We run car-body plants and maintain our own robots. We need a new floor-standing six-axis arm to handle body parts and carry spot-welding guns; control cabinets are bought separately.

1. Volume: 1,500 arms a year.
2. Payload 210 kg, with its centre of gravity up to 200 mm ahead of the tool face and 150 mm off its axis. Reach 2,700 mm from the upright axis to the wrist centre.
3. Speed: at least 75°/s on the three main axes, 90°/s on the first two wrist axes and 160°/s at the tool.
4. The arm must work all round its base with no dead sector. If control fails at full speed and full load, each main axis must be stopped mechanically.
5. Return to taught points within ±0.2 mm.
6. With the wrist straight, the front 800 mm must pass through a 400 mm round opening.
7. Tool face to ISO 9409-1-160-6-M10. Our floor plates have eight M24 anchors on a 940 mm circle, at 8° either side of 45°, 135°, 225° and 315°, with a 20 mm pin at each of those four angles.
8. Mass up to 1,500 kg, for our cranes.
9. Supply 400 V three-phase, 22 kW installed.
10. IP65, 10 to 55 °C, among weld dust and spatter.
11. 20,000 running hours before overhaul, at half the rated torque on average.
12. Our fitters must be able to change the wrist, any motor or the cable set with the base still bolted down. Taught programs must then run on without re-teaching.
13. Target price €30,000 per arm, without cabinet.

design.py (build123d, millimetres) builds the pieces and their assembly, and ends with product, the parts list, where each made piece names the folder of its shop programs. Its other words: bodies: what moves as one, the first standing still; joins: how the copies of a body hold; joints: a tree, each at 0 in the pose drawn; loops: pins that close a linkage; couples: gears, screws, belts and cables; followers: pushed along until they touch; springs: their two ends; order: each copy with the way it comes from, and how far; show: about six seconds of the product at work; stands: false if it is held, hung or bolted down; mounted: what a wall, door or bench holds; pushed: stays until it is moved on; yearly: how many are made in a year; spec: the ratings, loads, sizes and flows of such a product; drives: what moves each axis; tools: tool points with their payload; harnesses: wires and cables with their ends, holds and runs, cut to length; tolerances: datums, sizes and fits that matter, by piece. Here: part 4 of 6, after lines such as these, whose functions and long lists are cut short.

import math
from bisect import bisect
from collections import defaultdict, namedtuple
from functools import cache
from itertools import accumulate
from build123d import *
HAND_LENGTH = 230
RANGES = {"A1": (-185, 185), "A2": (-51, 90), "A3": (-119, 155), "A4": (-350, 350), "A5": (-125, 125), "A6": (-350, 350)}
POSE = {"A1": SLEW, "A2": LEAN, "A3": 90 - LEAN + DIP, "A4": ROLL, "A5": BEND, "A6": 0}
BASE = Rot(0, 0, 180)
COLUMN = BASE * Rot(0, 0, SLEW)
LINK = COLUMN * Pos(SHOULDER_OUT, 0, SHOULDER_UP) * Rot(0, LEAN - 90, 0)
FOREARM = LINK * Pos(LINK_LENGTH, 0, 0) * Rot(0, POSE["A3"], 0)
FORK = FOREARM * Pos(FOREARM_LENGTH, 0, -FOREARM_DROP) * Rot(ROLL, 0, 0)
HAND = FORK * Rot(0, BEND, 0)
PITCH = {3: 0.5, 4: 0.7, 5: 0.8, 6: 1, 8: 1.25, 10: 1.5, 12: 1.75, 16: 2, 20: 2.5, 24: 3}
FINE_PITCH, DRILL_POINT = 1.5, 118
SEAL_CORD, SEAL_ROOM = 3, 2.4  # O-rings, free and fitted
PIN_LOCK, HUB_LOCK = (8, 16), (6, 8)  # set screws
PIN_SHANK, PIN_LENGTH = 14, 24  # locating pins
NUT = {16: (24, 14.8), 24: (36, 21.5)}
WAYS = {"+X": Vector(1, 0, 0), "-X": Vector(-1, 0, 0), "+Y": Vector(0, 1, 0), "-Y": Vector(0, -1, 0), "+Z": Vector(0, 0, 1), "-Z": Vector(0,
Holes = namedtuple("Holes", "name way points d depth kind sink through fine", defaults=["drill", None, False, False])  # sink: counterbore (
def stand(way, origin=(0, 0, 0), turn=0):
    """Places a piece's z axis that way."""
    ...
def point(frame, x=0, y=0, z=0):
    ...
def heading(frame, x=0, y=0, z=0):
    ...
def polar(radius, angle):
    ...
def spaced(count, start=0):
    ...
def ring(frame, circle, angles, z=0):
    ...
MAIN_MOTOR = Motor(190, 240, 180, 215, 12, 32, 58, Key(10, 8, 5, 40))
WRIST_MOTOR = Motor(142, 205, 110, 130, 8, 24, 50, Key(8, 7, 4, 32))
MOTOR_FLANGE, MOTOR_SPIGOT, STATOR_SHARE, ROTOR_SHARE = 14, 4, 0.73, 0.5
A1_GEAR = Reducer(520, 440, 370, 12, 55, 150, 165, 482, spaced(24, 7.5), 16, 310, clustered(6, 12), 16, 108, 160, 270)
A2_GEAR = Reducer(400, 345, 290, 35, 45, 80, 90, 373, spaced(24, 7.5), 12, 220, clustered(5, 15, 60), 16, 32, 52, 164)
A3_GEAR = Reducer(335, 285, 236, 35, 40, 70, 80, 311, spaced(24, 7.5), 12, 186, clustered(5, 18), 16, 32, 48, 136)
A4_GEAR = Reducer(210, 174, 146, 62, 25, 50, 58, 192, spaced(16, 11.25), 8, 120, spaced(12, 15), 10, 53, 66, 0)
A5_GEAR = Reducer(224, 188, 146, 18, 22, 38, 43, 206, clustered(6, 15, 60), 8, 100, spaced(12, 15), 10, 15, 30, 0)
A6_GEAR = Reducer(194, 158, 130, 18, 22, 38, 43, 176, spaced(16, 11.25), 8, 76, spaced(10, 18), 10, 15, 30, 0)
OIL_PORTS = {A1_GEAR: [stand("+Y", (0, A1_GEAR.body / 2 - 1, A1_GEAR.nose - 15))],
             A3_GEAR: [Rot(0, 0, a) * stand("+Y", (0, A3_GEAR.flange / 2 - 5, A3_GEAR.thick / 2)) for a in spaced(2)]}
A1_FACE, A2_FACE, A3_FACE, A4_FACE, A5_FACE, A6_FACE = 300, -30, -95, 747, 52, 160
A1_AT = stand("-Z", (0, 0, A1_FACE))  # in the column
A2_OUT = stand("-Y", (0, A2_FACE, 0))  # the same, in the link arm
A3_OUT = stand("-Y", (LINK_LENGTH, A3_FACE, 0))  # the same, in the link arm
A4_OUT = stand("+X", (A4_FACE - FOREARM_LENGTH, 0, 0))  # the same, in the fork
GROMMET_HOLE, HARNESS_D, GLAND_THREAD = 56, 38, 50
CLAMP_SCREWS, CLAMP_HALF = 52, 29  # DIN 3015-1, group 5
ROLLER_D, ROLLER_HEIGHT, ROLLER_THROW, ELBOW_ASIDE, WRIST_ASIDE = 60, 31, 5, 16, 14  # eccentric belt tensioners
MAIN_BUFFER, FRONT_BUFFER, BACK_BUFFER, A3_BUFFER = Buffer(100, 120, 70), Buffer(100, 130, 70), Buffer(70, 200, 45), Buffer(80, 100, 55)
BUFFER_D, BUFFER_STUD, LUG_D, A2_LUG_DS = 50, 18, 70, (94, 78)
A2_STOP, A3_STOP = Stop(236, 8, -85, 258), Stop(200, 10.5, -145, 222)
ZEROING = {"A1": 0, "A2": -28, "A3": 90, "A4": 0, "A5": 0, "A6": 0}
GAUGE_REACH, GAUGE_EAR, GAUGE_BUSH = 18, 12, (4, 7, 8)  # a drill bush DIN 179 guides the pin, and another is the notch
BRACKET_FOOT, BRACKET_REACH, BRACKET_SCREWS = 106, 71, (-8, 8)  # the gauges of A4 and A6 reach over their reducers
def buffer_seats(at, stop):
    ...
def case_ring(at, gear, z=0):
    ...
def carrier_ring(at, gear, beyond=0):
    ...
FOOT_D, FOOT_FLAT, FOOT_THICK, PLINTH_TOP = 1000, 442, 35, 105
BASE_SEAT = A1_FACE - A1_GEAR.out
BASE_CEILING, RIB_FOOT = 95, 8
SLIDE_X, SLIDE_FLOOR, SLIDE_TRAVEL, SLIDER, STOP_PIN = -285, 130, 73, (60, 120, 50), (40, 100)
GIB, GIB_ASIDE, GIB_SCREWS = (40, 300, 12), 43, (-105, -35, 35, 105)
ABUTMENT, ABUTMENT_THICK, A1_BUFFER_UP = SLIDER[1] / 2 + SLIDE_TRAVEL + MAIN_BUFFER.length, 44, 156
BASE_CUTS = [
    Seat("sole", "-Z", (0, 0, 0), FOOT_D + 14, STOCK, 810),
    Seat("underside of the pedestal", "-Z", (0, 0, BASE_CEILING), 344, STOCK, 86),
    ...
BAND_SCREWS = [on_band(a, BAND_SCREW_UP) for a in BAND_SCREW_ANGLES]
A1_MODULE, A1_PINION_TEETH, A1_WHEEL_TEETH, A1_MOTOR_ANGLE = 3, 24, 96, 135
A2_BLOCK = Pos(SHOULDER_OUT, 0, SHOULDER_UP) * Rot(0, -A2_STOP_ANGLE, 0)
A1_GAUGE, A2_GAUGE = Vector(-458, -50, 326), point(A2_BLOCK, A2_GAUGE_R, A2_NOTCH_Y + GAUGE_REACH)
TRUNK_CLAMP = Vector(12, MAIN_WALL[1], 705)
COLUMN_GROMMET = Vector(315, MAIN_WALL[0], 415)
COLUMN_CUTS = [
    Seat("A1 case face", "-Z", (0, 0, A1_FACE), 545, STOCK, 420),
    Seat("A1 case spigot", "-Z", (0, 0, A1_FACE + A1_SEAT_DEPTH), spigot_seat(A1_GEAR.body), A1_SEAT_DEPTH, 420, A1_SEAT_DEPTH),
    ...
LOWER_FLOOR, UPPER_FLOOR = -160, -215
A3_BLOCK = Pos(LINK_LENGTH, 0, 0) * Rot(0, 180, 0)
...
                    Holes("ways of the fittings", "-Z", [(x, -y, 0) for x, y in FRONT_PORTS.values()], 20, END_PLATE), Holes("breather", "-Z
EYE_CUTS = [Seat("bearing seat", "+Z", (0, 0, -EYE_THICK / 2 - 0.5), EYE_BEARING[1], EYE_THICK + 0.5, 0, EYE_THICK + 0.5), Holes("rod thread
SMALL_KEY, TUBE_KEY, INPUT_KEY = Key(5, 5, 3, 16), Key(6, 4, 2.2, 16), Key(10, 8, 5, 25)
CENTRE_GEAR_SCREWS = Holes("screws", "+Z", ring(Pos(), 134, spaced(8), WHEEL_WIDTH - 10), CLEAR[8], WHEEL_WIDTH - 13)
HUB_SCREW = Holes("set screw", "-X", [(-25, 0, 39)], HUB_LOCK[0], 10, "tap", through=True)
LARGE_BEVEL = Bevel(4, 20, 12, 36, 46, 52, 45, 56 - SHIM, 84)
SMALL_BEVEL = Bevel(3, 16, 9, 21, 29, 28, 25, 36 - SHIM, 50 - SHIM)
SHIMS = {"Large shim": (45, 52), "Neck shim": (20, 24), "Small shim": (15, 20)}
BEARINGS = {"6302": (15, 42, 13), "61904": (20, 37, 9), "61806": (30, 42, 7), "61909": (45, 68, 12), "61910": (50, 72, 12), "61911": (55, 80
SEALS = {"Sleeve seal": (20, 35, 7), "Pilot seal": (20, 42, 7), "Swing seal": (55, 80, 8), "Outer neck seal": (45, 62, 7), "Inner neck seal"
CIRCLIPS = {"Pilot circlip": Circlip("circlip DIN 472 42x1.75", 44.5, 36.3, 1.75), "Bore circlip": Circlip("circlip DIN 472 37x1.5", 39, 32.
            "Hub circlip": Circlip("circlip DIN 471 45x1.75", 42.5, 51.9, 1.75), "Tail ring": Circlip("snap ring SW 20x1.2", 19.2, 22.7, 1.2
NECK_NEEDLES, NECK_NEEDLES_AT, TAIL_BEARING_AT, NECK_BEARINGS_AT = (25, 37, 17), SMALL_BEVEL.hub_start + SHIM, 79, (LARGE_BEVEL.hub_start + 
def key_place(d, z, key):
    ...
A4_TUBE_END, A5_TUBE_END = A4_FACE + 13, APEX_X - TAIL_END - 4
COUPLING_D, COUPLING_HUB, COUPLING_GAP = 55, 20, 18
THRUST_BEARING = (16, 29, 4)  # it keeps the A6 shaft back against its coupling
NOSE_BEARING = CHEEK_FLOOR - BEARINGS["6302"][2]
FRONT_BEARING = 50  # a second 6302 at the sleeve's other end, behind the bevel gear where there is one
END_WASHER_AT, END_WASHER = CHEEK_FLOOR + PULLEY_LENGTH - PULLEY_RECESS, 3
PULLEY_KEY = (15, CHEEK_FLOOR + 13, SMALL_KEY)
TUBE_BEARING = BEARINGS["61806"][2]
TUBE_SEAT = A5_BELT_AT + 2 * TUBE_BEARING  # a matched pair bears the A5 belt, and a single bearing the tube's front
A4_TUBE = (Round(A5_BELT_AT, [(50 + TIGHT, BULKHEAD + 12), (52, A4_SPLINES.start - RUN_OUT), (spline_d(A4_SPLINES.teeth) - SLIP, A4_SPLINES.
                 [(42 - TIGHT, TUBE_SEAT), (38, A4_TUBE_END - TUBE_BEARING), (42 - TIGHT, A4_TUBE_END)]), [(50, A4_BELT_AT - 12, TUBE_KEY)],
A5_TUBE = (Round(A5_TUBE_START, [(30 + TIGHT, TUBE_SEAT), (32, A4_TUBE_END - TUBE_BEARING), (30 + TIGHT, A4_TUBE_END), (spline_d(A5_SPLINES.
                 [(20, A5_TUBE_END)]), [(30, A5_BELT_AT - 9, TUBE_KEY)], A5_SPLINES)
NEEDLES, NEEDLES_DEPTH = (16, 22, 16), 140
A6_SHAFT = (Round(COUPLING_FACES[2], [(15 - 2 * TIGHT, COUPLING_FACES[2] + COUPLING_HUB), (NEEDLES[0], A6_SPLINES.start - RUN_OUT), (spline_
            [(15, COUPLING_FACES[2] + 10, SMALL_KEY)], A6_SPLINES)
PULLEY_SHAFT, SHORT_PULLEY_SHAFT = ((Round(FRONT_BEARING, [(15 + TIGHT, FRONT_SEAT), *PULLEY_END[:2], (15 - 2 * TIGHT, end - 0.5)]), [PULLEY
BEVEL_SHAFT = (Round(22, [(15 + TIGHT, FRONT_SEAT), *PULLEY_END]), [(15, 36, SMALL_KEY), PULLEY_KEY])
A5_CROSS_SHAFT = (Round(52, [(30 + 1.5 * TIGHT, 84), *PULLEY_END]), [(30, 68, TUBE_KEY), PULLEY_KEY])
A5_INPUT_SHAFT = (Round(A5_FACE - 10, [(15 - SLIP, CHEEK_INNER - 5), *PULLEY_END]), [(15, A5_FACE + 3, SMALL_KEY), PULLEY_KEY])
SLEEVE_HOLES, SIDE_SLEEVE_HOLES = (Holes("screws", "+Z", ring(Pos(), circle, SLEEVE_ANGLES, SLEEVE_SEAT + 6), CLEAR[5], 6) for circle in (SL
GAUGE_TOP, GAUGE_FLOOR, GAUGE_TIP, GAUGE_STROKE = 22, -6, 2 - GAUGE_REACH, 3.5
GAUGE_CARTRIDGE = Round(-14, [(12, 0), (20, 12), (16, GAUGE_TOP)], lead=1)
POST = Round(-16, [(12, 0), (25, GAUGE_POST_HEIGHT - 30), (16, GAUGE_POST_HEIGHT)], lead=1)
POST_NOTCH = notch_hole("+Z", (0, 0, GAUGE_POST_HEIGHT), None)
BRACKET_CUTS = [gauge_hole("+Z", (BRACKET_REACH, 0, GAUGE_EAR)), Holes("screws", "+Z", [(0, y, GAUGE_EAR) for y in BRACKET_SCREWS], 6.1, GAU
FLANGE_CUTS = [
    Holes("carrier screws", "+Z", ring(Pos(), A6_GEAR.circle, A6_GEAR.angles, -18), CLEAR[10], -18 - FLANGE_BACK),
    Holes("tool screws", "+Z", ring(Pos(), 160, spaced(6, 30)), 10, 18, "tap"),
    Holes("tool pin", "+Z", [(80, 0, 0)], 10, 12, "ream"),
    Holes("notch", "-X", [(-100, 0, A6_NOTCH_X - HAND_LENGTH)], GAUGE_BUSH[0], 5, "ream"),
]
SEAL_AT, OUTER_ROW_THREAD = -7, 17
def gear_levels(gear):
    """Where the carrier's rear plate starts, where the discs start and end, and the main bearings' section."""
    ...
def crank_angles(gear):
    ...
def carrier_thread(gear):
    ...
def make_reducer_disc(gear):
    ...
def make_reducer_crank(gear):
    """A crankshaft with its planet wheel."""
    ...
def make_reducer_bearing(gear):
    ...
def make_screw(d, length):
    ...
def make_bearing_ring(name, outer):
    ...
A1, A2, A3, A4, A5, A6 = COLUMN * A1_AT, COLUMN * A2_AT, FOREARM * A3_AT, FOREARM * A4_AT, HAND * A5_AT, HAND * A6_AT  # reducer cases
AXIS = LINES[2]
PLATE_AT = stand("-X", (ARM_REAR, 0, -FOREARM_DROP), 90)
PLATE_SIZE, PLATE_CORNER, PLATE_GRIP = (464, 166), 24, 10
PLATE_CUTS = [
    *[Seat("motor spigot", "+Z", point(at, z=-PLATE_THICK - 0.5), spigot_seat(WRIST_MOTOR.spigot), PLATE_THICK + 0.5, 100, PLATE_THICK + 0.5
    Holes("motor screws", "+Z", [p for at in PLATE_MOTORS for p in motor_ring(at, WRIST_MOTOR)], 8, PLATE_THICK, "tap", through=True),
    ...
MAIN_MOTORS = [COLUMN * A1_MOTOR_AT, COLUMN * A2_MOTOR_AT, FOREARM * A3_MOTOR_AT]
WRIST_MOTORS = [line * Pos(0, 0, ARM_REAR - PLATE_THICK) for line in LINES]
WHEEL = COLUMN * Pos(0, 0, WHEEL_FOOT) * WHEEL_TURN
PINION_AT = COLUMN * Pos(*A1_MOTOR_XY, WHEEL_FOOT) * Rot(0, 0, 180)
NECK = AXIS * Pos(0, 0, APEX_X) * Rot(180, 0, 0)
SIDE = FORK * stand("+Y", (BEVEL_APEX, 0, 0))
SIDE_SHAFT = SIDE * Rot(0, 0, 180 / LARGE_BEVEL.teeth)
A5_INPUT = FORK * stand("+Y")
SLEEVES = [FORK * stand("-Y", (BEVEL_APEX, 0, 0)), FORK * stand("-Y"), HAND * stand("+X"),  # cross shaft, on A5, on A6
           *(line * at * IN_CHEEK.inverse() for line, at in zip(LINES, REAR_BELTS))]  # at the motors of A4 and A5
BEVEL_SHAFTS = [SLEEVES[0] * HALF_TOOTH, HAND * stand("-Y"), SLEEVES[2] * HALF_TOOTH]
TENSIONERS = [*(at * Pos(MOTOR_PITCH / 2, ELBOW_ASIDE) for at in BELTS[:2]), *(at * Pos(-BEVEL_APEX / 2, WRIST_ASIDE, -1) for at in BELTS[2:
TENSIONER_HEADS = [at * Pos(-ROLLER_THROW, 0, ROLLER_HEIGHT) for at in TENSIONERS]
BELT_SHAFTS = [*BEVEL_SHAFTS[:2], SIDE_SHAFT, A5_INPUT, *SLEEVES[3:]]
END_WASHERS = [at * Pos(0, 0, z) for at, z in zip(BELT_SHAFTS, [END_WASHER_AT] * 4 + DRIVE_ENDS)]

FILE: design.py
SMALL_KEYS = [
    *(at * key_place(*PULLEY_KEY) for at in BELT_SHAFTS),  # 1 to 6: pulleys
    *(at * key_place(*BEVEL_SHAFT[1][0]) for at in BEVEL_SHAFTS),  # 7 to 9: bevel gears
    SLEEVES[3] * key_place(*PULLEY_SHAFT[1][1]), SLEEVES[4] * key_place(*SHORT_PULLEY_SHAFT[1][1]), AXIS * key_place(*A6_SHAFT[1][0]),  # 10 to 12: couplings
    A5_INPUT * key_place(*A5_INPUT_SHAFT[1][0]), BEVEL_SHAFTS[2] * key_place(*PULLEY_KEY),  # 13, 14: reducer inputs
]
TUBE_KEYS = [*(AXIS * key_place(*seat) for seat in A4_TUBE[1] + A5_TUBE[1]), SIDE_SHAFT * key_place(*A5_CROSS_SHAFT[1][0])]
NOSES = [*SLEEVES, SIDE, A5_INPUT]
BEARING_PLACES = {
    "6302": [*(at * Pos(0, 0, NOSE_BEARING) for at in NOSES), *(at * Pos(0, 0, FRONT_BEARING) for at in SLEEVES)],
    "61904": [NECK * Pos(0, 0, TAIL_BEARING_AT)],
    "61806": [AXIS * Pos(0, 0, z) for z in (A5_BELT_AT, A4_TUBE_END - TUBE_BEARING, TUBE_SEAT - TUBE_BEARING)],
    "61909": [*(NECK * Pos(0, 0, z) for z in NECK_BEARINGS_AT), SIDE * Pos(0, 0, 56)],
    "61910": [AXIS * Pos(0, 0, BULKHEAD)],
    "61911": [HAND * stand("+Y", (0, SWING_SIDE + SUPPORT_SEAT - BEARINGS["61911"][2], 0))],
}
FORK_COVERS = [FORK * stand(way, WAYS[way] * CHEEK_RIM) for way in ("+Y", "-Y")]
NOSE, FLANGE = FOREARM * NOSE_AT, HAND * stand("+X", (HAND_LENGTH, 0, 0))
PANEL, DATA_LID, POWER_LID = (BASE * stand("-X", (BOX_RIM - GASKET_FITTED, y, BOX_MID)) for y in (0, *LID_YS))
TRAILING_STOP, DOG = BASE * Pos(SLIDE_X, 0, SLIDE_FLOOR), A1 * Pos(0, 0, A1_GEAR.thick)
A2_BUFFERS, A3_BUFFERS = buffer_seats(COLUMN * A2_BLOCK, A2_STOP), buffer_seats(LINK * A3_BLOCK, A3_STOP)
BUFFERS = [BASE * stand(way, (SLIDE_X, s * ABUTMENT, A1_BUFFER_UP)) for way, s in (("-Y", 1), ("+Y", -1))]
BRACKETS = [NOSE * stand("+Y", (0, BRACKET_FOOT, A4_BRACKET), -90), HAND * stand("-Y", A6_BRACKET)]
GAUGES = [COLUMN * Pos(A1_GAUGE), COLUMN * stand("+Y", A2_GAUGE), LINK * stand("-Y", A3_EAR.position), BRACKETS[0] * Pos(BRACKET_REACH, 0, GAUGE_EAR),
          FORK * stand("-Y", A5_GAUGE), BRACKETS[1] * Pos(BRACKET_REACH, 0, GAUGE_EAR)]
GLAND, TONGUE = BASE * GLAND_PLATE_AT * Pos(0, 0, GLAND_PLATE[2]), BASE * Pos(point(GLAND_PLATE_AT, z=GLAND_PLATE[2]))
GROMMETS = [COLUMN * stand("-Y", COLUMN_GROMMET), LINK * stand("-X", LINK_GROMMETS[0]), LINK * stand("+X", LINK_GROMMETS[1]), FOREARM * stand("-Y", ARM_GROMMETS[0]), FOREARM * stand("+Y", ARM_GROMMETS[1])]
CLAMPS = [at * Pos(0, 0, CLAMP_HALF) for at in (COLUMN * stand("+Y", TRUNK_CLAMP, 90), FOREARM * stand("+Y", ARM_CLAMP), TONGUE * Pos(TONGUE_CLAMP, 0, -CLAMP_HALF))]
REAR_PLATE, FRONT_PLATE = DRUM * Pos(0, 0, DRUM_REAR - END_PLATE), DRUM * stand("-Z", (0, 0, DRUM_FRONT + END_PLATE))
CYLINDER, PISTON_AT = DRUM * Pos(0, 0, DRUM_FRONT - HEAD_THICK), ROD * Pos(0, 0, PISTON_SEAT)
BANDS = [BASE * Rot(0, 0, a) for a in spaced(2)]
FACE_SEALS = [BASE * Pos(0, 0, BASE_SEAT - SEAL_ROOM / 2), *(at * Pos(0, 0, MOTOR_SPIGOT + SEAL_ROOM / 2) for at in MAIN_MOTORS[:2])]
WASHER_THICK = 2.5
WASHERS = {axis: [LINK * stand("-Y", (p.X, floor, p.Z)) for p in carrier_ring(at, gear)] for axis, at, gear, floor in (("A2", A2_OUT, A2_GEAR, LOWER_FLOOR), ("A3", A3_OUT, A3_GEAR, UPPER_FLOOR))}
TRUNNIONS = [DRUM * stand(way) for way in ("-X", "+X")]


def over(frame, cuts, name, grip=0):
    """Places over a piece's holes of that name, with grip between the head and the holes."""
    return [frame * stand(f.way, p) * Pos(0, 0, grip) for f in cuts if isinstance(f, Holes) and f.name == name for p in f.points]


TIE_MOUNT = over(FOREARM * PLATE_AT, PLATE_CUTS, "tie mount")[0]
OIL_PLUGS = [*over(COLUMN, COLUMN_CUTS, "A1 oil filler"), *over(COLUMN, COLUMN_CUTS, "A2 oil plugs"), *over(NOSE, HOUSING_CUTS, "inspection plug"),
             *(p for cover in FORK_COVERS for p in over(cover, FORK_COVER_CUTS, "inspection plug")), *(at * port for at, gear in ((A1, A1_GEAR), (A3, A3_GEAR)) for port in OIL_PORTS[gear]),
             *over(FORK, FORK_CUTS, "gear room plugs"), *over(HAND, SWING_CUTS, "gear room plugs")]
NOTCHES = [p for at, cuts in ((BASE * Pos(GAUGE_POST), [POST_NOTCH]), (LINK, LINK_CUTS), (FOREARM, ARM_CUTS), (FORK, FORK_CUTS), (HAND, SWING_CUTS)) for p in over(at, cuts, "notch")]
DOWELS = [p for at, cuts in ((LINK, LINK_CUTS), (BASE, BASE_CUTS), (FOREARM, ARM_CUTS)) for p in over(at, cuts, "carrier dowels", -PIN_SHANK)]
BOX_PINS = over(BASE, BASE_CUTS, "connector box dowels", -PIN_SHANK)
PLATE_PINS = over(FOREARM, ARM_CUTS, "motor plate dowels")
FOREARM_PLUGS = over(FOREARM, ARM_CUTS, "sealed plugs")
WRIST_WASHER = 1.6
OIL_WAYS = over(CYLINDER, CYLINDER_CUTS, "oil way")
PIN_LOCKS = over(COLUMN, COLUMN_CUTS, "set screw") + over(LINK, LINK_CUTS, "set screw")
HUB_LOCKS = [over(at, [HUB_SCREW], "set screw", -1)[0] for at in (PINION_AT, MAIN_MOTORS[2])]
# ISO 4762, grade 12.9: size, length, places. These, the set screws and the rod eye go in with thread lock.
# In the aluminium castings, which are heat-treated to T6, the joints' screws go in twice their size, and are drawn up to only 22 kN (M8) and 52 kN (M12).
SCREWS = {
    "A1 carrier screw": (16, 65, [BASE * stand("-Z", p) for p in carrier_ring(A1_AT, A1_GEAR, BASE_SEAT - BASE_CEILING)]),
    "A1 case screw": (16, 80, [A1 * Pos(p) for p in case_ring(Pos(), A1_GEAR, A1_GEAR.thick) if p.X < min(spot.X for spot in DOG_SPOTS) - 1]),
    "Dog screw": (16, 100, over(DOG, [DOG_HOLES], "screws")),
    "Gib screw": (10, 30, over(BASE, BASE_CUTS, "gib screws", GIB[2])),
    "Centre gear screw": (8, 30, over(WHEEL, [CENTRE_GEAR_SCREWS], "screws")),
    "A2 case screw": (12, 65, over(COLUMN, COLUMN_CUTS, "A2 case screws", A2_GEAR.thick)),
    "A2 carrier screw": (16, 65, [at * Pos(0, 0, WASHER_THICK) for at in WASHERS["A2"]]),
    "A3 case screw": (12, 65, over(FOREARM, ARM_CUTS, "A3 case screws", A3_GEAR.thick)),
    "A3 carrier screw": (16, 65, [at * Pos(0, 0, WASHER_THICK) for at in WASHERS["A3"]]),
    "A3 outer screw": (8, 55, [LINK * stand("-Y", (p.X, UPPER_FLOOR, p.Z)) for p in ring(A3_OUT, *A3_OUTER_ROW)]),
    "A4 case screw": (8, 45, over(NOSE, HOUSING_CUTS, "A4 case screws", A4_GEAR.thick)),
    "A4 carrier screw": (10, 140, [FORK * stand("-X", p) for p in ring(A4_OUT, A4_GEAR.circle, A4_GEAR.angles, gear_levels(A4_GEAR)[0])]),
    "A5 case screw": (8, 40, over(HAND, SWING_CUTS, "A5 case screws", A5_GEAR.thick)),
    "A5 carrier screw": (10, 25, over(FORK, FORK_CUTS, "A5 carrier screws")),
    "A6 case screw": (8, 40, over(HAND, SWING_CUTS, "A6 case screws", A6_GEAR.thick)),
    "A6 carrier screw": (10, 25, over(FLANGE, FLANGE_CUTS, "carrier screws")),
    "A1 motor screw": (12, 30, over(COLUMN, COLUMN_CUTS, "A1 motor screws", MOTOR_FLANGE)),
    "A2 motor screw": (12, 30, over(COLUMN, COLUMN_CUTS, "A2 motor screws", MOTOR_FLANGE)),
    "A3 motor screw": (12, 30, over(FOREARM, ARM_CUTS, "A3 motor screws", MOTOR_FLANGE)),
    "Wrist motor screw": (8, 30, over(FOREARM * PLATE_AT, PLATE_CUTS, "motor screws", MOTOR_FLANGE)),
    "Motor plate screw": (8, 25, over(FOREARM, ARM_CUTS, "motor plate screws", PLATE_GRIP)),
    "Wrist screw": (8, 80, over(NOSE, HOUSING_CUTS, "wrist screws", WRIST_WASHER)),
    "Side sleeve screw": (5, 16, over(SIDE, [SIDE_SLEEVE_HOLES], "screws")),
    "Sleeve screw": (5, 16, [p for at in SLEEVES for p in over(at, [SLEEVE_HOLES], "screws")]),
    "Fork cover screw": (5, 16, [p for at in FORK_COVERS for p in over(at, FORK_COVER_CUTS, "cover screws")]),
    "Tensioner screw": (8, 45, TENSIONER_HEADS[:1] + TENSIONER_HEADS[2:]),
    "Long tensioner screw": (8, 75, TENSIONER_HEADS[1:2]),
    "Keeper screw": (5, 12, over(FOREARM, ARM_CUTS, "keeper screws", KEEPER_SHEET)),
    "Cylinder screw": (8, 35, over(CYLINDER, CYLINDER_CUTS, "cylinder screws", END_PLATE)),
    "End screw": (6, 16, [at * Pos(0, 0, END_WASHER) for at in END_WASHERS]),
    "Bracket screw": (6, 25, [p for at in BRACKETS for p in over(at, BRACKET_CUTS, "screws")]),
    "Drum cap screw": (8, 20, over(REAR_PLATE, REAR_PLATE_CUTS, "cap screws", CAP_SHEET)),
    "Band screw": (6, 12, [BASE * at for at in BAND_SCREWS] + [half * at for half in BANDS for at in SEAM_SCREWS]),
    "Column cover screw": (6, 12, over(COLUMN, COLUMN_CUTS, "cover screws", COVER_SHEET)),
    "Port plate screw": (6, 12, over(COLUMN, COLUMN_CUTS, "port plate screws", PORT_SHEET)),
    "Box screw": (8, 20, over(BASE, BASE_CUTS, "connector box screws", -FOOT_FLAT - BOX_FLOOR)),
    "Lid screw": (6, 16, over(BASE, BOX_CUTS, "lid screws", GASKET_FITTED + LID_SHEET)),
    "Socket screw": (4, 10, [*(DATA_LID * stand("-Z", p) for p in DATA_SOCKET_SPOTS), *over(POWER_LID, [POWER_SOCKET_SCREWS], "socket screws", SOCKET_FLANGE)]),
    "Board screw": (3, 8, over(BASE, BOX_CUTS, "board screws", BOARD_THICK)),
    "Clamp screw": (6, 70, [at * Pos(0, s * CLAMP_SCREWS / 2, CLAMP_HALF) for at in CLAMPS[:2] for s in (-1, 1)]),
    "Base clamp screw": (6, 65, over(TONGUE, [TONGUE_HOLES], "clamp screws", 2 * CLAMP_HALF)),
    "Gland plate screw": (8, 25, over(BASE, BOX_CUTS, "gland plate screws", GLAND_PLATE[2] + TONGUE_SHEET)),
}


def each(places, piece):
    return [place * piece for place in places]


def screws(name):
    d, length, places = SCREWS[name]
    return each(places, make_screw(d, length))


def rings(name, outer):
    return each(BEARING_PLACES[name], make_bearing_ring(name, outer))


def discs(at, gear):
    _, start, end, _ = gear_levels(gear)
    return each([at, at * Pos(0, 0, (end - start) / 2)], make_reducer_disc(gear))


def cranks(at, gear):
    return each([at * Pos(*polar(gear.cranks / 2, a)) for a in crank_angles(gear)], make_reducer_crank(gear))


def main_bearings(at, gear):
    first, _, end, _ = gear_levels(gear)
    return each([at, at * Pos(0, 0, end - first)], make_reducer_bearing(gear))


# ---- What each piece is
ORANGE, SILVER, BLACK, GREY = "#f57a12 paint", "#b4b4b0 paint", "#16171c paint", "#9a9da6 paint"
IRON, ALLOY, SHEET, PLATE, STEEL, TOUGH, CASE = ("ductile iron", "aluminium A356", "steel DC01", "structural steel S355", "steel C45", "alloy steel 42CrMo4", "case-hardening steel 16MnCr5")
MADE = {
    (IRON, ORANGE): ["Base frame", "Rotating column"],
    (ALLOY, ORANGE): ["Link arm", "Forearm"],
    (IRON, SILVER): ["Wrist fork"],
    (ALLOY, SILVER): ["Wrist housing", "Swing body", "Fork cover"],
    (ALLOY, BLACK): ["Connector box"],
    ("aluminium 6061-T6", ORANGE): ["Motor plate"],
    (SHEET, "zinc steel"): ["Bearing keeper"],
    (SHEET, BLACK): ["Power lid", "Data lid", "Drum cap"],
    (SHEET, GREY): ["Column cover", "Port plate", "Centre panel"],
    (PLATE, BLACK): ["Base band", "Band strap", "Drum tube", "Trunnion ring", "Drum rear plate", "Drum front plate", "Rod eye", "Gauge post", "Gauge bracket"],
    (PLATE, "blackened steel"): ["Cylinder barrel", "Cylinder head"],
    (IRON, "steel"): ["Piston"],
    (TOUGH, "blackened steel"): ["Stop dog", "Trailing stop", "Stop gib", "Tie rod", "Trunnion pin", "Link pin", "Tool flange"],
    (TOUGH, "steel"): ["A3 input shaft", "Pulley shaft", "Short pulley shaft", "Bevel shaft", "A5 cross shaft", "A5 input shaft", "A6 drive shaft"],
    ("hardened shaft steel", "chrome"): ["Piston rod"],
    (PLATE, "steel"): ["A4 drive tube", "A5 drive tube", "Cable tube"],
    (STEEL, "steel"): ["Neck sleeve", "Side sleeve", "Bearing sleeve", "Pilot bush"],
    ("aluminium 7075-T6", "aluminium"): ["Pulley", "A4 tube pulley", "A5 tube pulley"],
    (CASE, "steel"): ["A1 centre gear", "A1 pinion"],
    ("stainless steel 303", "steel"): ["Gauge cartridge", "Gauge pin"],
    ("stainless steel 304", "steel"): ["Gauge spring"],
    ("phosphor bronze", "bronze"): ["Guide bush"],
    ("mild steel S235", "zinc steel"): ["Gland plate", "Clamp bracket"],
    ("rubber NBR", "black rubber"): ["Lid gasket"],
    ("FR4", "green plastic"): ["Resolver board"],
}
CASTINGS = {"Base frame": BASE_CUTS, "Rotating column": COLUMN_CUTS, "Link arm": LINK_CUTS, "Forearm": ARM_CUTS, "Wrist fork": FORK_CUTS, "Swing body": SWING_CUTS}
RATIOS = {"A1": 53, "A2": 215, "A3": 215, "A4": 179, "A5": 163, "A6": 97}  # of the reducers; A1 has a spur stage of 4 ahead of it
GEARS = {"A1": (A1_GEAR, 4900, 154), "A2": (A2_GEAR, 7000, 88), "A3": (A3_GEAR, 4900, 56), "A4": (A4_GEAR, 1400, 20), "A5": (A5_GEAR, 1300, 14), "A6": (A6_GEAR, 800, 10)}  # N m, kg
MOTORS = {"Main": ("AC servo motor 4.9 kW, 27 N m stall, 3000 rpm, with resolver and 24 V brake 50 N m", 26),
          "Wrist": ("AC servo motor 2.3 kW, 11 N m stall, 3000 rpm, with resolver and 24 V brake 13 N m", 11)}


def copies(piece, *numbers):
    """Names of copies: those numbered, or all of a kind of screw."""
    return [f"{piece}-{n}" for n in numbers or range(1, len(SCREWS[piece][2]) + 1)]


def thread(d, start, end, male=False, fine=False):
    return {"male": male, "d": d, "pitch": FINE_PITCH if fine else PITCH[d], "from": list(start), "to": list(end)}

def pieces():
    table = {name: {"folder": name.lower().replace(" ", "_"), "material": material, "finish": finish} for (material, finish), names in MADE.items() for name in names}
    for name, cuts in (*CASTINGS.items(), ("Motor plate", PLATE_CUTS), ("Wrist housing", HOUSING_CUTS), ("Connector box", BOX_CUTS), ("Gauge bracket", BRACKET_CUTS),
                       ("Drum front plate", FRONT_PLATE_CUTS), ("Rod eye", EYE_CUTS), ("Cylinder head", CYLINDER_CUTS), ("Fork cover", FORK_COVER_CUTS)):
        table[name]["threads"] = [thread(f.d, p, Vector(p) - WAYS[f.way] * f.depth, fine=f.fine) for f in cuts if isinstance(f, Holes) and f.kind == "tap" for p in f.points]
    for name, d, spans in (("Piston rod", 24, ROD_THREADS), ("Tie rod", 16, [(TIE_ENDS[0], TIE_ENDS[0] + TIE_THREAD), (TIE_ENDS[1], TIE_ENDS[1] - TIE_THREAD)]),
                           ("Gauge cartridge", 12, [(GAUGE_CARTRIDGE.start, -3)]), ("Gauge post", 12, [(POST.start, -3)])):
        table[name].setdefault("threads", []).extend(thread(d, (0, 0, a), (0, 0, b), True) for a, b in spans)

    def buy(name, what, finish="steel", material="steel", **more):
        table[name] = {"bought": what, "finish": finish, "material": material, **more}

    for size, (what, kg) in MOTORS.items():
        for part, finish, share in (("housing", BLACK, 0.3), ("stator", "copper", 0.3), ("rotor", "steel", 0.27), ("brake", "blackened steel", 0.12), ("resolver", "copper", 0.01)):
            buy(f"{size} motor {part}", what, finish, grams=round(1000 * kg * share))
    for axis, (gear, torque, kg) in GEARS.items():
        what = f"{axis} cycloidal reducer with main bearings, flange {gear.flange}, {torque} N m, ratio {RATIOS[axis]}" + ", sealed and greased" * (not gear.cranks)
        parts = [("reducer case", ORANGE if gear.cranks else SILVER, 0.34), ("reducer carrier", "steel", 0.37 if gear.cranks else 0.43),
                 ("reducer disc", "steel", 0.07), ("main bearing", "steel", 0.029), ("output seal", "black plastic", 0.002)] + [("reducer crankshaft", "steel", 0.02)] * bool(gear.cranks)
        for part, finish, share in parts:
            buy(f"{axis} {part}", what, finish, grams=round(1000 * kg * share))
        buy(f"{axis} reducer input", what)
        if axis != "A4":
            table[f"{axis} reducer carrier"]["threads"] = [thread(gear.screw, p, p - Vector(0, 0, carrier_thread(gear))) for p in carrier_ring(Pos(), gear)]
        if gear in OIL_PORTS:
            table[f"{axis} reducer case"]["threads"] = [thread(16, port.position, point(port, z=-13), fine=True) for port in OIL_PORTS[gear]]
        buy(f"{axis} O-ring", f"O-ring {gear.body - 5}x{SEAL_CORD} NBR", "black rubber", "rubber NBR")
    table["A3 reducer carrier"]["threads"] += [thread(8, p, p - Vector(0, 0, OUTER_ROW_THREAD)) for p in ring(Pos(), *A3_OUTER_ROW, A3_GEAR.out)]
    table["A1 reducer input"]["threads"] = [thread(8, (p.X, p.Y, -18), (p.X, p.Y, 0)) for p in CENTRE_GEAR_SCREWS.points]
    for name, size in BEARINGS.items():
        for part in ("inner", "outer"):
            buy(f"Bearing {name} {part}", "ball bearing {}-2RS C3 {}x{}x{}".format(name, *size))
    for name, key in (("Main motor key", MAIN_MOTOR.key), ("Wrist motor key", WRIST_MOTOR.key), ("Shaft key", SMALL_KEY), ("Tube key", TUBE_KEY), ("Input key", INPUT_KEY)):
        buy(name, f"parallel key DIN 6885 {key.width}x{key.height}x{key.length}")
    buy("Needle bearing", "sealed needle bearing HK1616-2RS {}x{}x{}, greased for life".format(*NEEDLES))
    buy("Neck needle bearing", "needle bearing RNA4904 {}x{}x{}".format(*NECK_NEEDLES))
    for name, size in SEALS.items():
        buy(name, "pressure shaft seal {}x{}x{} with dust lip, 2 bar".format(*size), "black rubber", "rubber FKM")
    for name, clip in CIRCLIPS.items():
        buy(name, clip.standard, "blackened steel", "spring steel", flexible=True)
    buy("Thrust bearing", "needle thrust bearing AXK1629 with its two washers, {}x{}x{}, greased".format(*THRUST_BEARING))
    for part in ("hub", "roller"):
        buy(f"Tensioner {part}", "eccentric belt tensioner 60, smooth with one flange, on a sealed double-row ball bearing")
    buy("Sealing plug", "ball expander plug {}x{} for a stepped hole up to 0.1 over size, 350 bar".format(*EXPANDER))
    for name, what in (("Tensioner spacer", "spacer sleeve 8.4x30x30"), ("Pulley spacer", "spacer sleeve 20x24x34"), ("End washer", "shaft end washer 6.6x22x3"), ("Wrist washer", "hardened washer ISO 7092 8.4x15x1.6")):
        buy(name, what, "zinc steel")
    for name, bevel, what in (("Large bevel gear", LARGE_BEVEL, "right hand, keyed"), ("Large neck gear", LARGE_BEVEL, "left hand, splined"), ("Small bevel gear", SMALL_BEVEL, "right hand, keyed"),
                              ("Centre bevel gear", SMALL_BEVEL, "left hand, keyed"), ("Small neck gear", SMALL_BEVEL, "left hand, splined")):
        buy(name, f"spiral mitre gear module {bevel.module}, {bevel.teeth} teeth, {what}, case-hardened and lapped with its mate", material=CASE)
    for name, size in SHIMS.items():
        buy(name, "shim ring {}x{}, chosen from 0.2 to 0.8 thick".format(*size))
    buy("Gauge bush", "hardened drill bush DIN 179 {}x{}x{}".format(*GAUGE_BUSH))
    buy("Carrier washer", "hardened washer ISO 7092 17x28x2.5", "blackened steel")
    for name, what, finish, grams, d, length in (("Accumulator", "diaphragm accumulator 0.6 l, 330 bar, nitrogen at 145 bar, M22x1.5 with seal", BLACK, 3300, 22, 12),
                                                 ("Pressure gauge", "glycerine pressure gauge 63, 400 bar, throttled, M12x1.5 at the back with seal", "steel", 230, 12, 12),
                                                 ("Burst disc", "burst disc plug 330 bar, M12x1.5 with seal", "zinc steel", 50, 12, 12),
                                                 ("Box vent", "membrane vent M16x1.5, IP68", "steel", 18, 16, 8),
                                                 ("Belt plug", "headless screw plug DIN 906 M16x1.5", "blackened steel", 12, 16, 10),
                                                 ("Forearm plug", "headless screw plug DIN 906 M12x1.5, coated with sealant", ORANGE, 7, 12, 10),
                                                 ("Cable gland", "EMC barrier gland M50x1.5 for single cores, IP68, with contact ring and potting resin", "steel", 330, GLAND_THREAD, 9),
                                                 ("Filling valve", "test coupling with check valve and cap, 630 bar, M12x1.5 with seal", "zinc steel", 80, 12, 12)):
        buy(name, what, finish, grams=grams, threads=[thread(d, (0, 0, 0), (0, 0, -length), True, True)])
    for name, what in (("Rod seal", "rod lip seal 40x50x7, 400 bar"), ("Piston seal", "piston lip seal 63x53x7, 400 bar"), ("Rod wiper", "metal-cased wiper 40x50x7"),
                       ("Piston O-ring", "O-ring 24x3 NBR 90"), ("Face O-ring", "O-ring 174x3 NBR"), ("Gland O-ring", "O-ring 56x3 NBR"), ("Hand hole cap", "rubber-coated end cap 85x12"),
                       ("Vent cap", f"rubber-coated end cap {CORE_VENT_D}x7")):
        buy(name, what, "black rubber", "rubber NBR")
    buy("A5 buffer", "rubber stop buffer 25x15 with stud M6", "black rubber", "rubber NBR", threads=[thread(6, (0, 0, 0), (0, 0, -8), True)])
    table |= {name: {"bought": "ISO4026 M{}x{}".format(*size), "finish": "blackened steel"} for name, size in (("Pin set screw", PIN_LOCK), ("Hub set screw", HUB_LOCK))}
    buy("Eye bearing", "sealed double-row full-complement roller bearing NNF 5007 {}x{}x{}, greased".format(*EYE_BEARING))
    buy("Trunnion bearing", "sealed full-complement needle bearing {}x{}x{}, greased, 70 kN static".format(*TRUNNION_BEARING))
    for name, bore in (("Motor hub", WRIST_MOTOR.shaft), ("Shaft hub", 15)):
        buy(name, f"clamp hub of a backlash-free jaw coupling {COUPLING_D}, bore {bore} with keyway", "aluminium", "aluminium")
    buy("Coupling spider", f"spider of a jaw coupling {COUPLING_D}, 98 Shore A, 60 N m", "#c0281e plastic", "rubber PU")
    buy("Elbow belt", "toothed belt HTD 600-8M-20", "black rubber", "rubber CR")
    buy("Wrist belt", "toothed belt HTD 688-8M-20", "black rubber", "rubber CR")
    buy("Cable tube seal", "shaft seal 100x120x12", "black rubber", "rubber NBR")
    buy("A3 input seal", "shaft seal 48x62x7", "black rubber", "rubber FKM")
    for name, buffer, grams in (("Buffer", MAIN_BUFFER, 450), ("Front buffer", FRONT_BUFFER, 470), ("Back buffer", BACK_BUFFER, 400), ("A3 buffer", A3_BUFFER, 350)):
        buy(name, f"single-use steel crush tube {BUFFER_D}x{buffer.length} with end caps and stud M12, {buffer.kn} kN over {buffer.stroke} mm", BLACK, grams=grams,
            threads=[thread(12, (0, 0, 0), (0, 0, -BUFFER_STUD), True)])
    buy("Oil plug", "magnetic screw plug M16x1.5 with captive seal", "blackened steel", threads=[thread(16, (0, 0, 0), (0, 0, -12), True, True)])
    for name in ("Carrier dowel", "Box diamond pin", "Plate diamond pin"):
        buy(name, "hardened and ground diamond dowel pin 8x24, p6 shank")
    buy("Box dowel", "hardened and ground round locating pin 8x24, p6 shank")
    buy("Earth stud", "earth stud screw M6 with captive toothed lock washer", "brass", "brass", threads=[thread(6, (0, 0, 0), (0, 0, -9), True)])
    buy("Tie mount", "screw-in cable tie mount M6", "black plastic", "PA6", threads=[thread(6, (0, 0, 0), (0, 0, -9), True)])
    buy("Grommet", "split conduit grommet 38/56", "black rubber", "rubber NBR")
    buy("Blanking plug", "blanking plug 70", "black rubber", "rubber EPDM")
    buy("Clamp half", "pipe clamp half DIN 3015, 38 mm", "black plastic", "PP")
    buy("Motor cable socket", "heavy-duty bulkhead socket size 24 B with its gasket: three modules of 4 x 40 A and two of 8 x 16 A, 500 V, and one of 12 x 10 A for the brakes", "zinc steel", "zinc", grams=420)
    buy("Data cable socket", "M23 flange socket, 12 pins", "zinc steel", "zinc", grams=70, threads=[thread(4, (*p, 0), (*p, SOCKET_FLANGE)) for p in DATA_SOCKET_SPOTS])
    buy("Stop pin", "hardened and ground oversize dowel pin {} s6 x {}".format(*STOP_PIN))
    table |= {"Plate dowel": {"bought": "ISO2338 8x24"}, "Tie rod nut": {"bought": "ISO4032 M16", "finish": "blackened steel"}}
    buy("Rod nut", "prevailing-torque nut M24", threads=[thread(24, (0, 0, 0), (0, 0, NUT[24][1]))])
    for name, (d, length, _) in SCREWS.items():
        table[name] = {"bought": f"ISO4762 M{d}x{length}", "finish": ORANGE if name.startswith(("A2 ca", "A3 ca", "A3 outer")) else "blackened steel"}
    return table


# ---- What moves as one. Belts, discs and crankshafts are listed with the body that carries them
def motor_fixed(size, n):
    return [f"{size} motor {part}-{n}" for part in ("housing", "stator", "brake", "resolver")]


def motor_turning(size, n):
    return [f"{size} motor rotor-{n}", f"{size} motor key-{n}"]


def case_side(axis):
    return [f"{axis} reducer case-1", f"{axis} output seal-1", *copies(f"{axis} main bearing", 1, 2)]


def carrier_side(axis):
    return [f"{axis} reducer carrier-1", *copies(f"{axis} reducer disc", 1, 2), *copies(f"{axis} reducer crankshaft", 1, 2, 3) * bool(GEARS[axis][0].cranks)]


def bolted_case(axis):
    return [*case_side(axis), f"{axis} O-ring-1", *copies(f"{axis} case screw")]


def bolted_carrier(axis):
    return [*carrier_side(axis), *copies(f"{axis} carrier screw")]


def washers(axis):
    first = 1 + len(WASHERS["A2"]) * (axis == "A3")
    return copies("Carrier washer", *range(first, first + len(WASHERS[axis])))


def inner(name, *numbers):
    return copies(f"Bearing {name} inner", *numbers)


def outer(name, *numbers):
    return copies(f"Bearing {name} outer", *numbers)


def gauge(n):
    """What stands still of a zeroing gauge."""
    return [f"Gauge {part}-{n}" for part in ("cartridge", "spring", "bush")]


def notch(n):
    return f"Gauge bush-{len(GAUGES) + n}"


def pulley_set(n):
    return [f"{piece}-{n}" for piece in ("Pulley", "Shaft key", "End washer", "End screw")]


def coupling(n):
    return [f"Motor hub-{n}", f"Coupling spider-{n}", f"Shaft hub-{n}", f"Shaft key-{9 + n}"]


def sleeve_bearings(ring_of, *numbers):
    return ring_of("6302", *numbers, *(len(NOSES) + n for n in numbers))


BODIES = {
    "base": ["Base frame-1"],
    "trailing stop": ["Trailing stop-1", "Stop pin-1"],
    "column": ["Rotating column-1", "Column cover-1", "Port plate-1", "Blanking plug-1", "Cable tube seal-1", "Grommet-1", *gauge(1), *gauge(2), *bolted_case("A1"), *bolted_case("A2"),
               *motor_fixed("Main", 1), *motor_fixed("Main", 2), *copies("A1 motor screw"), *copies("A2 motor screw"), *copies("Column cover screw"), *copies("Port plate screw"),
               *copies("Oil plug", 1, 2, 3, 7), *copies("Face O-ring", 2, 3), "Stop dog-1", *copies("Dog screw"), "Front buffer-1", "Back buffer-1",
               *(c for piece in ("Trunnion pin", "Pin set screw", "Clamp half", "Clamp screw") for c in copies(piece, 1, 2))],
    "A1 wheel": ["A1 centre gear-1", "A1 reducer input-1", *copies("Centre gear screw")],
    "A1 rotor": [*motor_turning("Main", 1), "A1 pinion-1", "Hub set screw-1"],
    "A2 rotor": [*motor_turning("Main", 2), "A2 reducer input-1"],
    "drum": ["Drum tube-1", "Trunnion ring-1", "Drum rear plate-1", "Drum front plate-1", "Drum cap-1", "Guide bush-1", *copies("Drum cap screw"), *copies("Cylinder screw"),
             "Cylinder barrel-1", "Cylinder head-1", "Rod seal-1", "Rod wiper-1", "Pressure gauge-1", "Filling valve-1", "Burst disc-1", *copies("Trunnion bearing", 1, 2),
             *(c for piece in ("Accumulator", "Sealing plug", "Tie rod", "Tie rod nut") for c in copies(piece, 1, 2, 3, 4))],
    "piston rod": ["Piston rod-1", "Piston-1", "Piston seal-1", "Piston O-ring-1", "Rod nut-1", "Rod eye-1", "Eye bearing-1"],
    "link arm": ["Link arm-1", "Link pin-1", *copies("A3 buffer", 1, 2), *copies("Grommet", 2, 3), *copies("Carrier dowel", 1, 2), *bolted_carrier("A2"), *bolted_carrier("A3"),
                 "Pin set screw-3", "Vent cap-1", *copies("A3 outer screw"), *washers("A2"), *washers("A3"), notch(2), *gauge(3)],
    "forearm": ["Forearm-1", "Motor plate-1", "Tie mount-1", "Wrist housing-1", "A3 input seal-1", "Oil plug-4", *bolted_case("A3"), *bolted_case("A4"), *motor_fixed("Main", 3),
                *(c for n in (1, 2, 3) for c in motor_fixed("Wrist", n)), *(c for piece in ("A3 motor screw", "Wrist motor screw", "Motor plate screw", "Wrist screw") for c in copies(piece)),
                *(c for piece in ("Clamp half", "Clamp screw") for c in copies(piece, 3, 4)), *copies("Grommet", 4, 5), *copies("Wrist washer", *range(1, len(NOSE_ANGLES) + 1)),
                *copies("Bearing sleeve", 4, 5), *copies("Sleeve screw")[12:], *sleeve_bearings(outer, 4, 5), *outer("61910", 1), *copies("Keeper screw"),
                *(c for piece in ("Elbow belt", "Tensioner hub", "Bearing keeper", "Belt plug", "Bracket screw") for c in copies(piece, 1, 2)), "Plate dowel-1", "Plate diamond pin-1", notch(3), *gauge(4), "Gauge bracket-1",
                "Tensioner screw-1", "Long tensioner screw-1", "Tensioner spacer-1", "Hand hole cap-1", *copies("Oil plug", 8, 9), "Carrier dowel-4", *copies("Forearm plug", 1, 2, 3, 4, 5, 6)],
    "A3 rotor": [*motor_turning("Main", 3), "A3 input shaft-1", "Hub set screw-2", "Input key-1", "A3 reducer input-1"],
    "A4 rotor": [*motor_turning("Wrist", 1), *coupling(1), "Pulley shaft-1", "Pulley spacer-1", *pulley_set(5), *sleeve_bearings(inner, 4)],
    "A5 rotor": [*motor_turning("Wrist", 2), *coupling(2), "Short pulley shaft-1", *pulley_set(6), *sleeve_bearings(inner, 5)],
    "A6 rotor": [*motor_turning("Wrist", 3), *coupling(3), "A6 drive shaft-1", "Thrust bearing-1", "Small neck gear-1", *copies("Neck shim", 1, 2), "Tail ring-1", *inner("61904", 1)],
    "A4 tube": ["A4 drive tube-1", "A4 tube pulley-1", "A4 reducer input-1", "Tube key-1", *inner("61910", 1), *outer("61806", 1, 2, 3)],
    "A5 tube": ["A5 drive tube-1", "A5 tube pulley-1", "Large neck gear-1", *copies("Large shim", 1, 3), "Tube key-2", *copies("Needle bearing", 1, 2),
                "Neck needle bearing-1", "Inner neck seal-1", "Bore circlip-1", "Hub circlip-1", *inner("61806", 1, 2, 3), *inner("61909", 1, 2), *outer("61904", 1)],
    "fork": ["Wrist fork-1", "Neck sleeve-1", "Side sleeve-1", "Pilot bush-1", notch(4), *gauge(5), *bolted_carrier("A4"), *bolted_carrier("A5"), *copies("Bearing sleeve", 1, 2),
             *copies("Fork cover", 1, 2), *copies("Fork cover screw"), *copies("Oil plug", 5, 6, 10), *copies("Side sleeve screw"), *copies("Sleeve screw")[:8],
             *sleeve_bearings(outer, 1, 2), *outer("6302", 6, 7), *outer("61909", 1, 2, 3), *inner("61911", 1), *copies("Wrist belt", 1, 2),
             *copies("Tensioner hub", 3, 4), *copies("Tensioner screw", 2, 3), *copies("A5 buffer", 1, 2), *copies("Sleeve seal", 1, 2, 4), "Outer neck seal-1", "Pilot seal-1", "Pilot circlip-1"],
    **{f"tensioner {n}": [f"Tensioner roller-{n}"] for n in (1, 2, 3, 4)},
    "A5 cross shaft": ["A5 cross shaft-1", "Large bevel gear-1", "Large shim-2", "Tube key-3", *pulley_set(3), *inner("6302", 6), *inner("61909", 3)],
    "A5 input": ["A5 input shaft-1", "A5 reducer input-1", *pulley_set(4), "Shaft key-13", *inner("6302", 7)],
    "A6 cross shaft": ["Bevel shaft-1", "Small bevel gear-1", "Small shim-1", "Shaft key-7", *pulley_set(1), *sleeve_bearings(inner, 1)],
    "A6 centre shaft": ["Bevel shaft-2", "Centre bevel gear-1", "Small shim-2", "Shaft key-8", *pulley_set(2), *sleeve_bearings(inner, 2)],
    "swing body": ["Swing body-1", "Bearing sleeve-3", notch(5), *gauge(6), "Gauge bracket-2", *copies("Bracket screw", 3, 4), *bolted_case("A5"), *bolted_case("A6"),
                   *copies("Sleeve screw")[8:12], *sleeve_bearings(outer, 3), *outer("61911", 1), *copies("Oil plug", 11, 12), "Sleeve seal-3", "Swing seal-1"],
    "A6 input": ["Bevel shaft-3", "Small bevel gear-2", "Small shim-3", "A6 reducer input-1", *copies("Shaft key", 9, 14), *sleeve_bearings(inner, 3)],
    "flange": ["Tool flange-1", *bolted_carrier("A6")],
    **{f"gauge {n}": [f"Gauge pin-{n}"] for n in range(1, len(GAUGES) + 1)},
}

SLEEVE_SHAFTS = [*copies("Bevel shaft", 1, 2, 3), "Pulley shaft-1", "Short pulley shaft-1"]
IN_SLEEVES = [(name, f"Bearing sleeve-{n}") for n, name in enumerate(SLEEVE_SHAFTS, 1)]
BEARING_SEATS = {  # for each copy: its shaft and its housing
    "6302": [*IN_SLEEVES, ("A5 cross shaft-1", "Side sleeve-1"), ("A5 input shaft-1", "Pilot bush-1"), *IN_SLEEVES],
    "61904": [("Small neck gear-1", "Large neck gear-1")],
    "61806": [("A5 drive tube-1", "A4 drive tube-1")] * 3,
    "61909": [("Large neck gear-1", "Neck sleeve-1")] * 2 + [("Large bevel gear-1", "Side sleeve-1")],
    "61910": [("A4 drive tube-1", "Forearm-1")],
    "61911": [("Bearing sleeve-2", "Swing body-1")],
}
PRESSED = {  # for each copy: what it is pressed on or into.
    # Keys (P9) and the plate dowel (m6) are tight by their tolerances and drawn at size. The piston seal is stretched into its groove, and the rod seal squeezed into its own
    "Shaft key": [*SLEEVE_SHAFTS[:2], "A5 cross shaft-1", "A5 input shaft-1", *SLEEVE_SHAFTS[3:], *SLEEVE_SHAFTS, "A6 drive shaft-1", "A5 input shaft-1", "Bevel shaft-3"],
    "Tube key": ["A4 drive tube-1", "A5 drive tube-1", "A5 cross shaft-1"],
    "Main motor key": copies("Main motor rotor", 1, 2, 3), "Wrist motor key": copies("Wrist motor rotor", 1, 2, 3), "Input key": ["A3 input shaft-1"],
    "Small bevel gear": copies("Bevel shaft", 1, 3), "Centre bevel gear": ["Bevel shaft-2"],
    "A5 cross shaft": ["Large bevel gear-1"], "A1 pinion": ["Main motor rotor-1"], "A3 input shaft": ["Main motor rotor-3"], "Needle bearing": ["A5 drive tube-1"] * 2,
    "Neck sleeve": ["Wrist fork-1"], "Pilot bush": ["Wrist fork-1"], "Cable tube": ["Base frame-1"], "Stop pin": ["Trailing stop-1"], "Plate dowel": ["Forearm-1"], "Plate diamond pin": ["Forearm-1"],
    "Carrier dowel": ["Link arm-1", "Link arm-1", "Base frame-1", "Forearm-1"], "Cable tube seal": ["Rotating column-1"], "A3 input seal": ["Forearm-1"], "Guide bush": ["Drum front plate-1"],
    "Eye bearing": ["Rod eye-1"], "Trunnion bearing": ["Trunnion ring-1"] * 2, "Trunnion pin": ["Rotating column-1"] * 2, "Link pin": ["Link arm-1"], "Sealing plug": ["Cylinder head-1"] * 4,
    "Rod wiper": ["Guide bush-1"], "Rod seal": ["Cylinder head-1"], "Piston seal": ["Piston-1"], "Hand hole cap": ["Forearm-1"], "Vent cap": ["Link arm-1"], "Neck needle bearing": ["Large neck gear-1"], "Inner neck seal": ["Large neck gear-1"],
    "Sleeve seal": [*copies("Bearing sleeve", 1, 2, 3), "Side sleeve-1"], "Pilot seal": ["Pilot bush-1"], "Swing seal": ["Swing body-1"], "Outer neck seal": ["Neck sleeve-1"],
    "Grommet": ["Rotating column-1", "Link arm-1", "Link arm-1", "Forearm-1", "Forearm-1"], "Box dowel": ["Base frame-1"], "Box diamond pin": ["Base frame-1"],
    "Gauge bush": [*copies("Gauge cartridge", 1, 2, 3, 4, 5, 6), "Gauge post-1", "Link arm-1", "Forearm-1", "Wrist fork-1", "Swing body-1"],
    **{f"Bearing {name} {part}": [pair[k] for pair in seats] for name, seats in BEARING_SEATS.items() for k, part in enumerate(("inner", "outer"))},
}
KEPT = [*outer("61909", 1, 2, 3), *outer("6302", 7), *outer("61910", 1)]  # these slide into their seats, and lie against a shoulder, a circlip or the keepers
FLOATING = inner("61911", 1)  # the A5 reducer alone places the swing body along its axis
JOINS = [
    *([f"{piece}-{n}", mate, "press"] for piece, mates in PRESSED.items() for n, mate in enumerate(mates, 1) if f"{piece}-{n}" not in KEPT + FLOATING),
    *([f"Motor hub-{n}", f"Wrist motor rotor-{n}", "clamp"] for n in (1, 2, 3)), ["Shaft hub-3", "A6 drive shaft-1", "clamp"],
    *([f"{axis} tube pulley-1", f"{axis} drive tube-1", "glue"] for axis in ("A4", "A5")),  # retaining compound
    ["Trunnion ring-1", "Drum tube-1", "weld"],  # MAG fillets on both sides
    *([f"Band strap-{n}", f"Base band-{n}", "weld"] for n in (1, 2)),
    ["Cylinder barrel-1", "Cylinder head-1", "weld"],  # an oil-tight fillet, tried at 475 bar
    *([f"Blanking plug-{n}", plate, "snap"] for n, plate in enumerate(("Port plate-1", "Centre panel-1"), 1)),
]


def hinge(name, on, moves, frame, axis=(0, 0, 1), **more):
    limits = {"range": [end - POSE[name] for end in RANGES[name]]} if name in RANGES else {}
    return {"name": name, "type": "hinge", "on": on, "moves": moves, "at": list(frame.position), "axis": list(heading(frame, *axis)), **limits, **more}


GAUGE_LINKS = list(zip(range(1, 7), ("column", "column", "link arm", "forearm", "fork", "swing body"), GAUGES))
JOINTS = [
    hinge("A1", "base", "column", COLUMN * Pos(0, 0, A1_FACE - A1_GEAR.thick)),
    hinge("A2", "column", "link arm", LINK * Pos(0, A2_FACE - A2_GEAR.thick, 0), (0, 1, 0)),
    hinge("A3", "link arm", "forearm", FOREARM * Pos(0, A3_FACE - A3_GEAR.thick, 0), (0, 1, 0)),
    hinge("A4", "forearm", "fork", A4),
    hinge("A5", "fork", "swing body", HAND, (0, 1, 0)),
    hinge("A6", "swing body", "flange", A6),
    *(hinge(name, on, name, frame) for name, on, frame in (
        ("A1 wheel", "column", WHEEL), ("A1 rotor", "column", MAIN_MOTORS[0]), ("A2 rotor", "column", MAIN_MOTORS[1]), ("A3 rotor", "forearm", MAIN_MOTORS[2]),
        ("A4 rotor", "forearm", WRIST_MOTORS[0]), ("A5 rotor", "forearm", WRIST_MOTORS[1]), ("A4 tube", "forearm", AXIS * Pos(0, 0, BULKHEAD)),
        ("A5 tube", "fork", NECK), ("A6 rotor", "fork", NECK), ("A5 cross shaft", "fork", SIDE), ("A5 input", "fork", A5_INPUT),  # the first two also run in the forearm
        ("A6 cross shaft", "fork", SLEEVES[0]), ("A6 centre shaft", "swing body", SLEEVES[1]), ("A6 input", "swing body", SLEEVES[2]))),
    *(hinge(f"tensioner {n}", "forearm" if n < 3 else "fork", f"tensioner {n}", at * Pos(0, 0, ROLLER_HEIGHT / 2)) for n, at in enumerate(TENSIONERS, 1)),
    {"name": "trailing stop", "type": "slide", "on": "base", "moves": "trailing stop", "at": list(TRAILING_STOP.position), "axis": list(heading(BASE, y=1)), "range": [-SLIDE_TRAVEL, SLIDE_TRAVEL]},
    *({"name": f"gauge {n}", "type": "slide", "on": on, "moves": f"gauge {n}", "at": list(at.position), "axis": list(heading(at, z=-1)), "range": [0, GAUGE_STROKE],
       "after": {f"A{n}": ZEROING[f"A{n}"] - POSE[f"A{n}"]}} for n, on, at in GAUGE_LINKS),
    hinge("drum", "column", "drum", DRUM, (-1, 0, 0), range=[-3 - DRUM_TILT, 26 - DRUM_TILT]),
    {"name": "piston rod", "type": "slide", "on": "drum", "moves": "piston rod", "at": list(FRONT_PLATE.position), "axis": list(heading(DRUM, z=1)), "range": [515 - ROD_REACH, 762 - ROD_REACH]},
]
COUPLES = [
    *({"follows": follower, "drive": axis, "ratio": sign * RATIOS[axis], "unit": True, "between": [f"{axis} reducer input-1", "A5 reducer case-1" if axis == "A5" else f"{axis} reducer carrier-1"]}
      for axis, follower, sign in (("A1", "A1 wheel", 1), ("A2", "A2 rotor", -1), ("A3", "A3 rotor", 1), ("A4", "A4 tube", -1), ("A5", "A5 input", 1), ("A6", "A6 input", -1))),
    {"follows": "A1 rotor", "drive": "A1 wheel", "ratio": A1_WHEEL_TEETH / A1_PINION_TEETH, "between": ["A1 pinion-1", "A1 centre gear-1"]},
    {"follows": "A4 rotor", "drive": "A4 tube", "between": ["Pulley-5", "A4 tube pulley-1"], "belt": "Elbow belt-1"},
    {"follows": "A5 cross shaft", "drive": "A5 input", "between": ["Pulley-3", "Pulley-4"], "belt": "Wrist belt-2"},
    {"follows": "A5 tube", "drive": "A5 cross shaft", "ratio": -1, "between": ["Large neck gear-1", "Large bevel gear-1"]},
    {"follows": "A5 rotor", "drive": "A5 tube", "between": ["Pulley-6", "A5 tube pulley-1"], "belt": "Elbow belt-2"},  # it also makes one turn for each turn of A4
    {"follows": "A6 centre shaft", "drive": "A6 input", "ratio": -1, "between": ["Centre bevel gear-1", "Small bevel gear-2"]},
    {"follows": "A6 cross shaft", "drive": "A6 centre shaft", "between": ["Pulley-1", "Pulley-2"], "belt": "Wrist belt-1"},
    {"follows": "A6 rotor", "drive": "A6 cross shaft", "ratio": -1, "between": ["Small neck gear-1", "Small bevel gear-1"]},
    *({"follows": f"tensioner {n}", "drive": drive, "between": [f"Tensioner roller-{n}", wheel], "belt": belt} for n, (drive, wheel, belt) in enumerate((
        ("A4 rotor", "Pulley-5", "Elbow belt-1"), ("A5 rotor", "Pulley-6", "Elbow belt-2"), ("A6 cross shaft", "Pulley-1", "Wrist belt-1"), ("A5 cross shaft", "Pulley-3", "Wrist belt-2")), 1)),
]
DRIVES = [  # stall torque x ratio x efficiency; peaks as the reducers allow. The A6 motor turns with A5 as well as with A4
    {"joint": axis, "by": [f"{size} motor stator-{n}", f"{size} motor rotor-{n}"], "rated": rated, "peak": peak, "speed": speed, "brake": True, **more}
    for axis, size, n, rated, peak, speed, more in (
        ("A1", "Main", 1, 4600, 10000, 86, {}), ("A2", "Main", 2, 4900, 14000, 84, {}), ("A3", "Main", 3, 4900, 11000, 84, {}),
        ("A4", "Wrist", 1, 1400, 3000, 100, {}), ("A5", "Wrist", 2, 1300, 2800, 110, {"with": "A4"}), ("A6", "Wrist", 3, 750, 1700, 184, {"with": "A4"}))
]


# ---- Order of assembly
def put(names, frame=None, travel=0, way=(0, 0, 1)):
    """A step: the copies come in along an axis of frame, from its negative side if travel is negative."""
    step = {"put": [names] if isinstance(names, str) else names}
    return step | {"from": list(heading(frame, *way) * math.copysign(1, travel)), "travel": abs(travel)} if travel else step


def put_by(names, frame, *moves):
    """A step of several straight moves in frame, from the copy's place outward."""
    return put(names) | {"path": [list(heading(frame, *move)) for move in moves]}


def mesh_in(name, frame, bevel, hand=1):
    """A spiral gear turns a little as its teeth enter."""
    return put_by(name, frame, (0, 0, 10), (0, 0, 110)) | {"lead": round(5.8 * hand * bevel.module * bevel.teeth), "at": list(frame.position)}


def drive_in(name, first=0, last=None):
    _, length, places = SCREWS[name]
    return put(copies(name)[first:last], places[first], length + 5)


def group(name, *steps):
    return {"group": name, "steps": list(steps)}


def bearing(name, n, travel):
    return put(inner(name, n) + outer(name, n), BEARING_PLACES[name][n - 1], travel)


def keys(*numbers):
    return [put(f"Shaft key-{n}", SMALL_KEYS[n - 1], 10) for n in numbers]


def reducer(axis):
    """A reducer with the O-ring rolled onto its spigot."""
    return group(f"{axis} reducer", put([*case_side(axis), *carrier_side(axis), f"{axis} reducer input-1"]), put(f"{axis} O-ring-1", dict(zip(GEARS, (A1, A2, A3, A4, A5, A6)))[axis], -60))


def motor(size, n, *steps):
    at = (MAIN_MOTORS if size == "Main" else WRIST_MOTORS)[n - 1]
    return group(f"{size} motor {n}", put([*motor_fixed(size, n), f"{size} motor rotor-{n}"]), put(f"{size} motor key-{n}", at, 20, (1, 0, 0)), *steps)
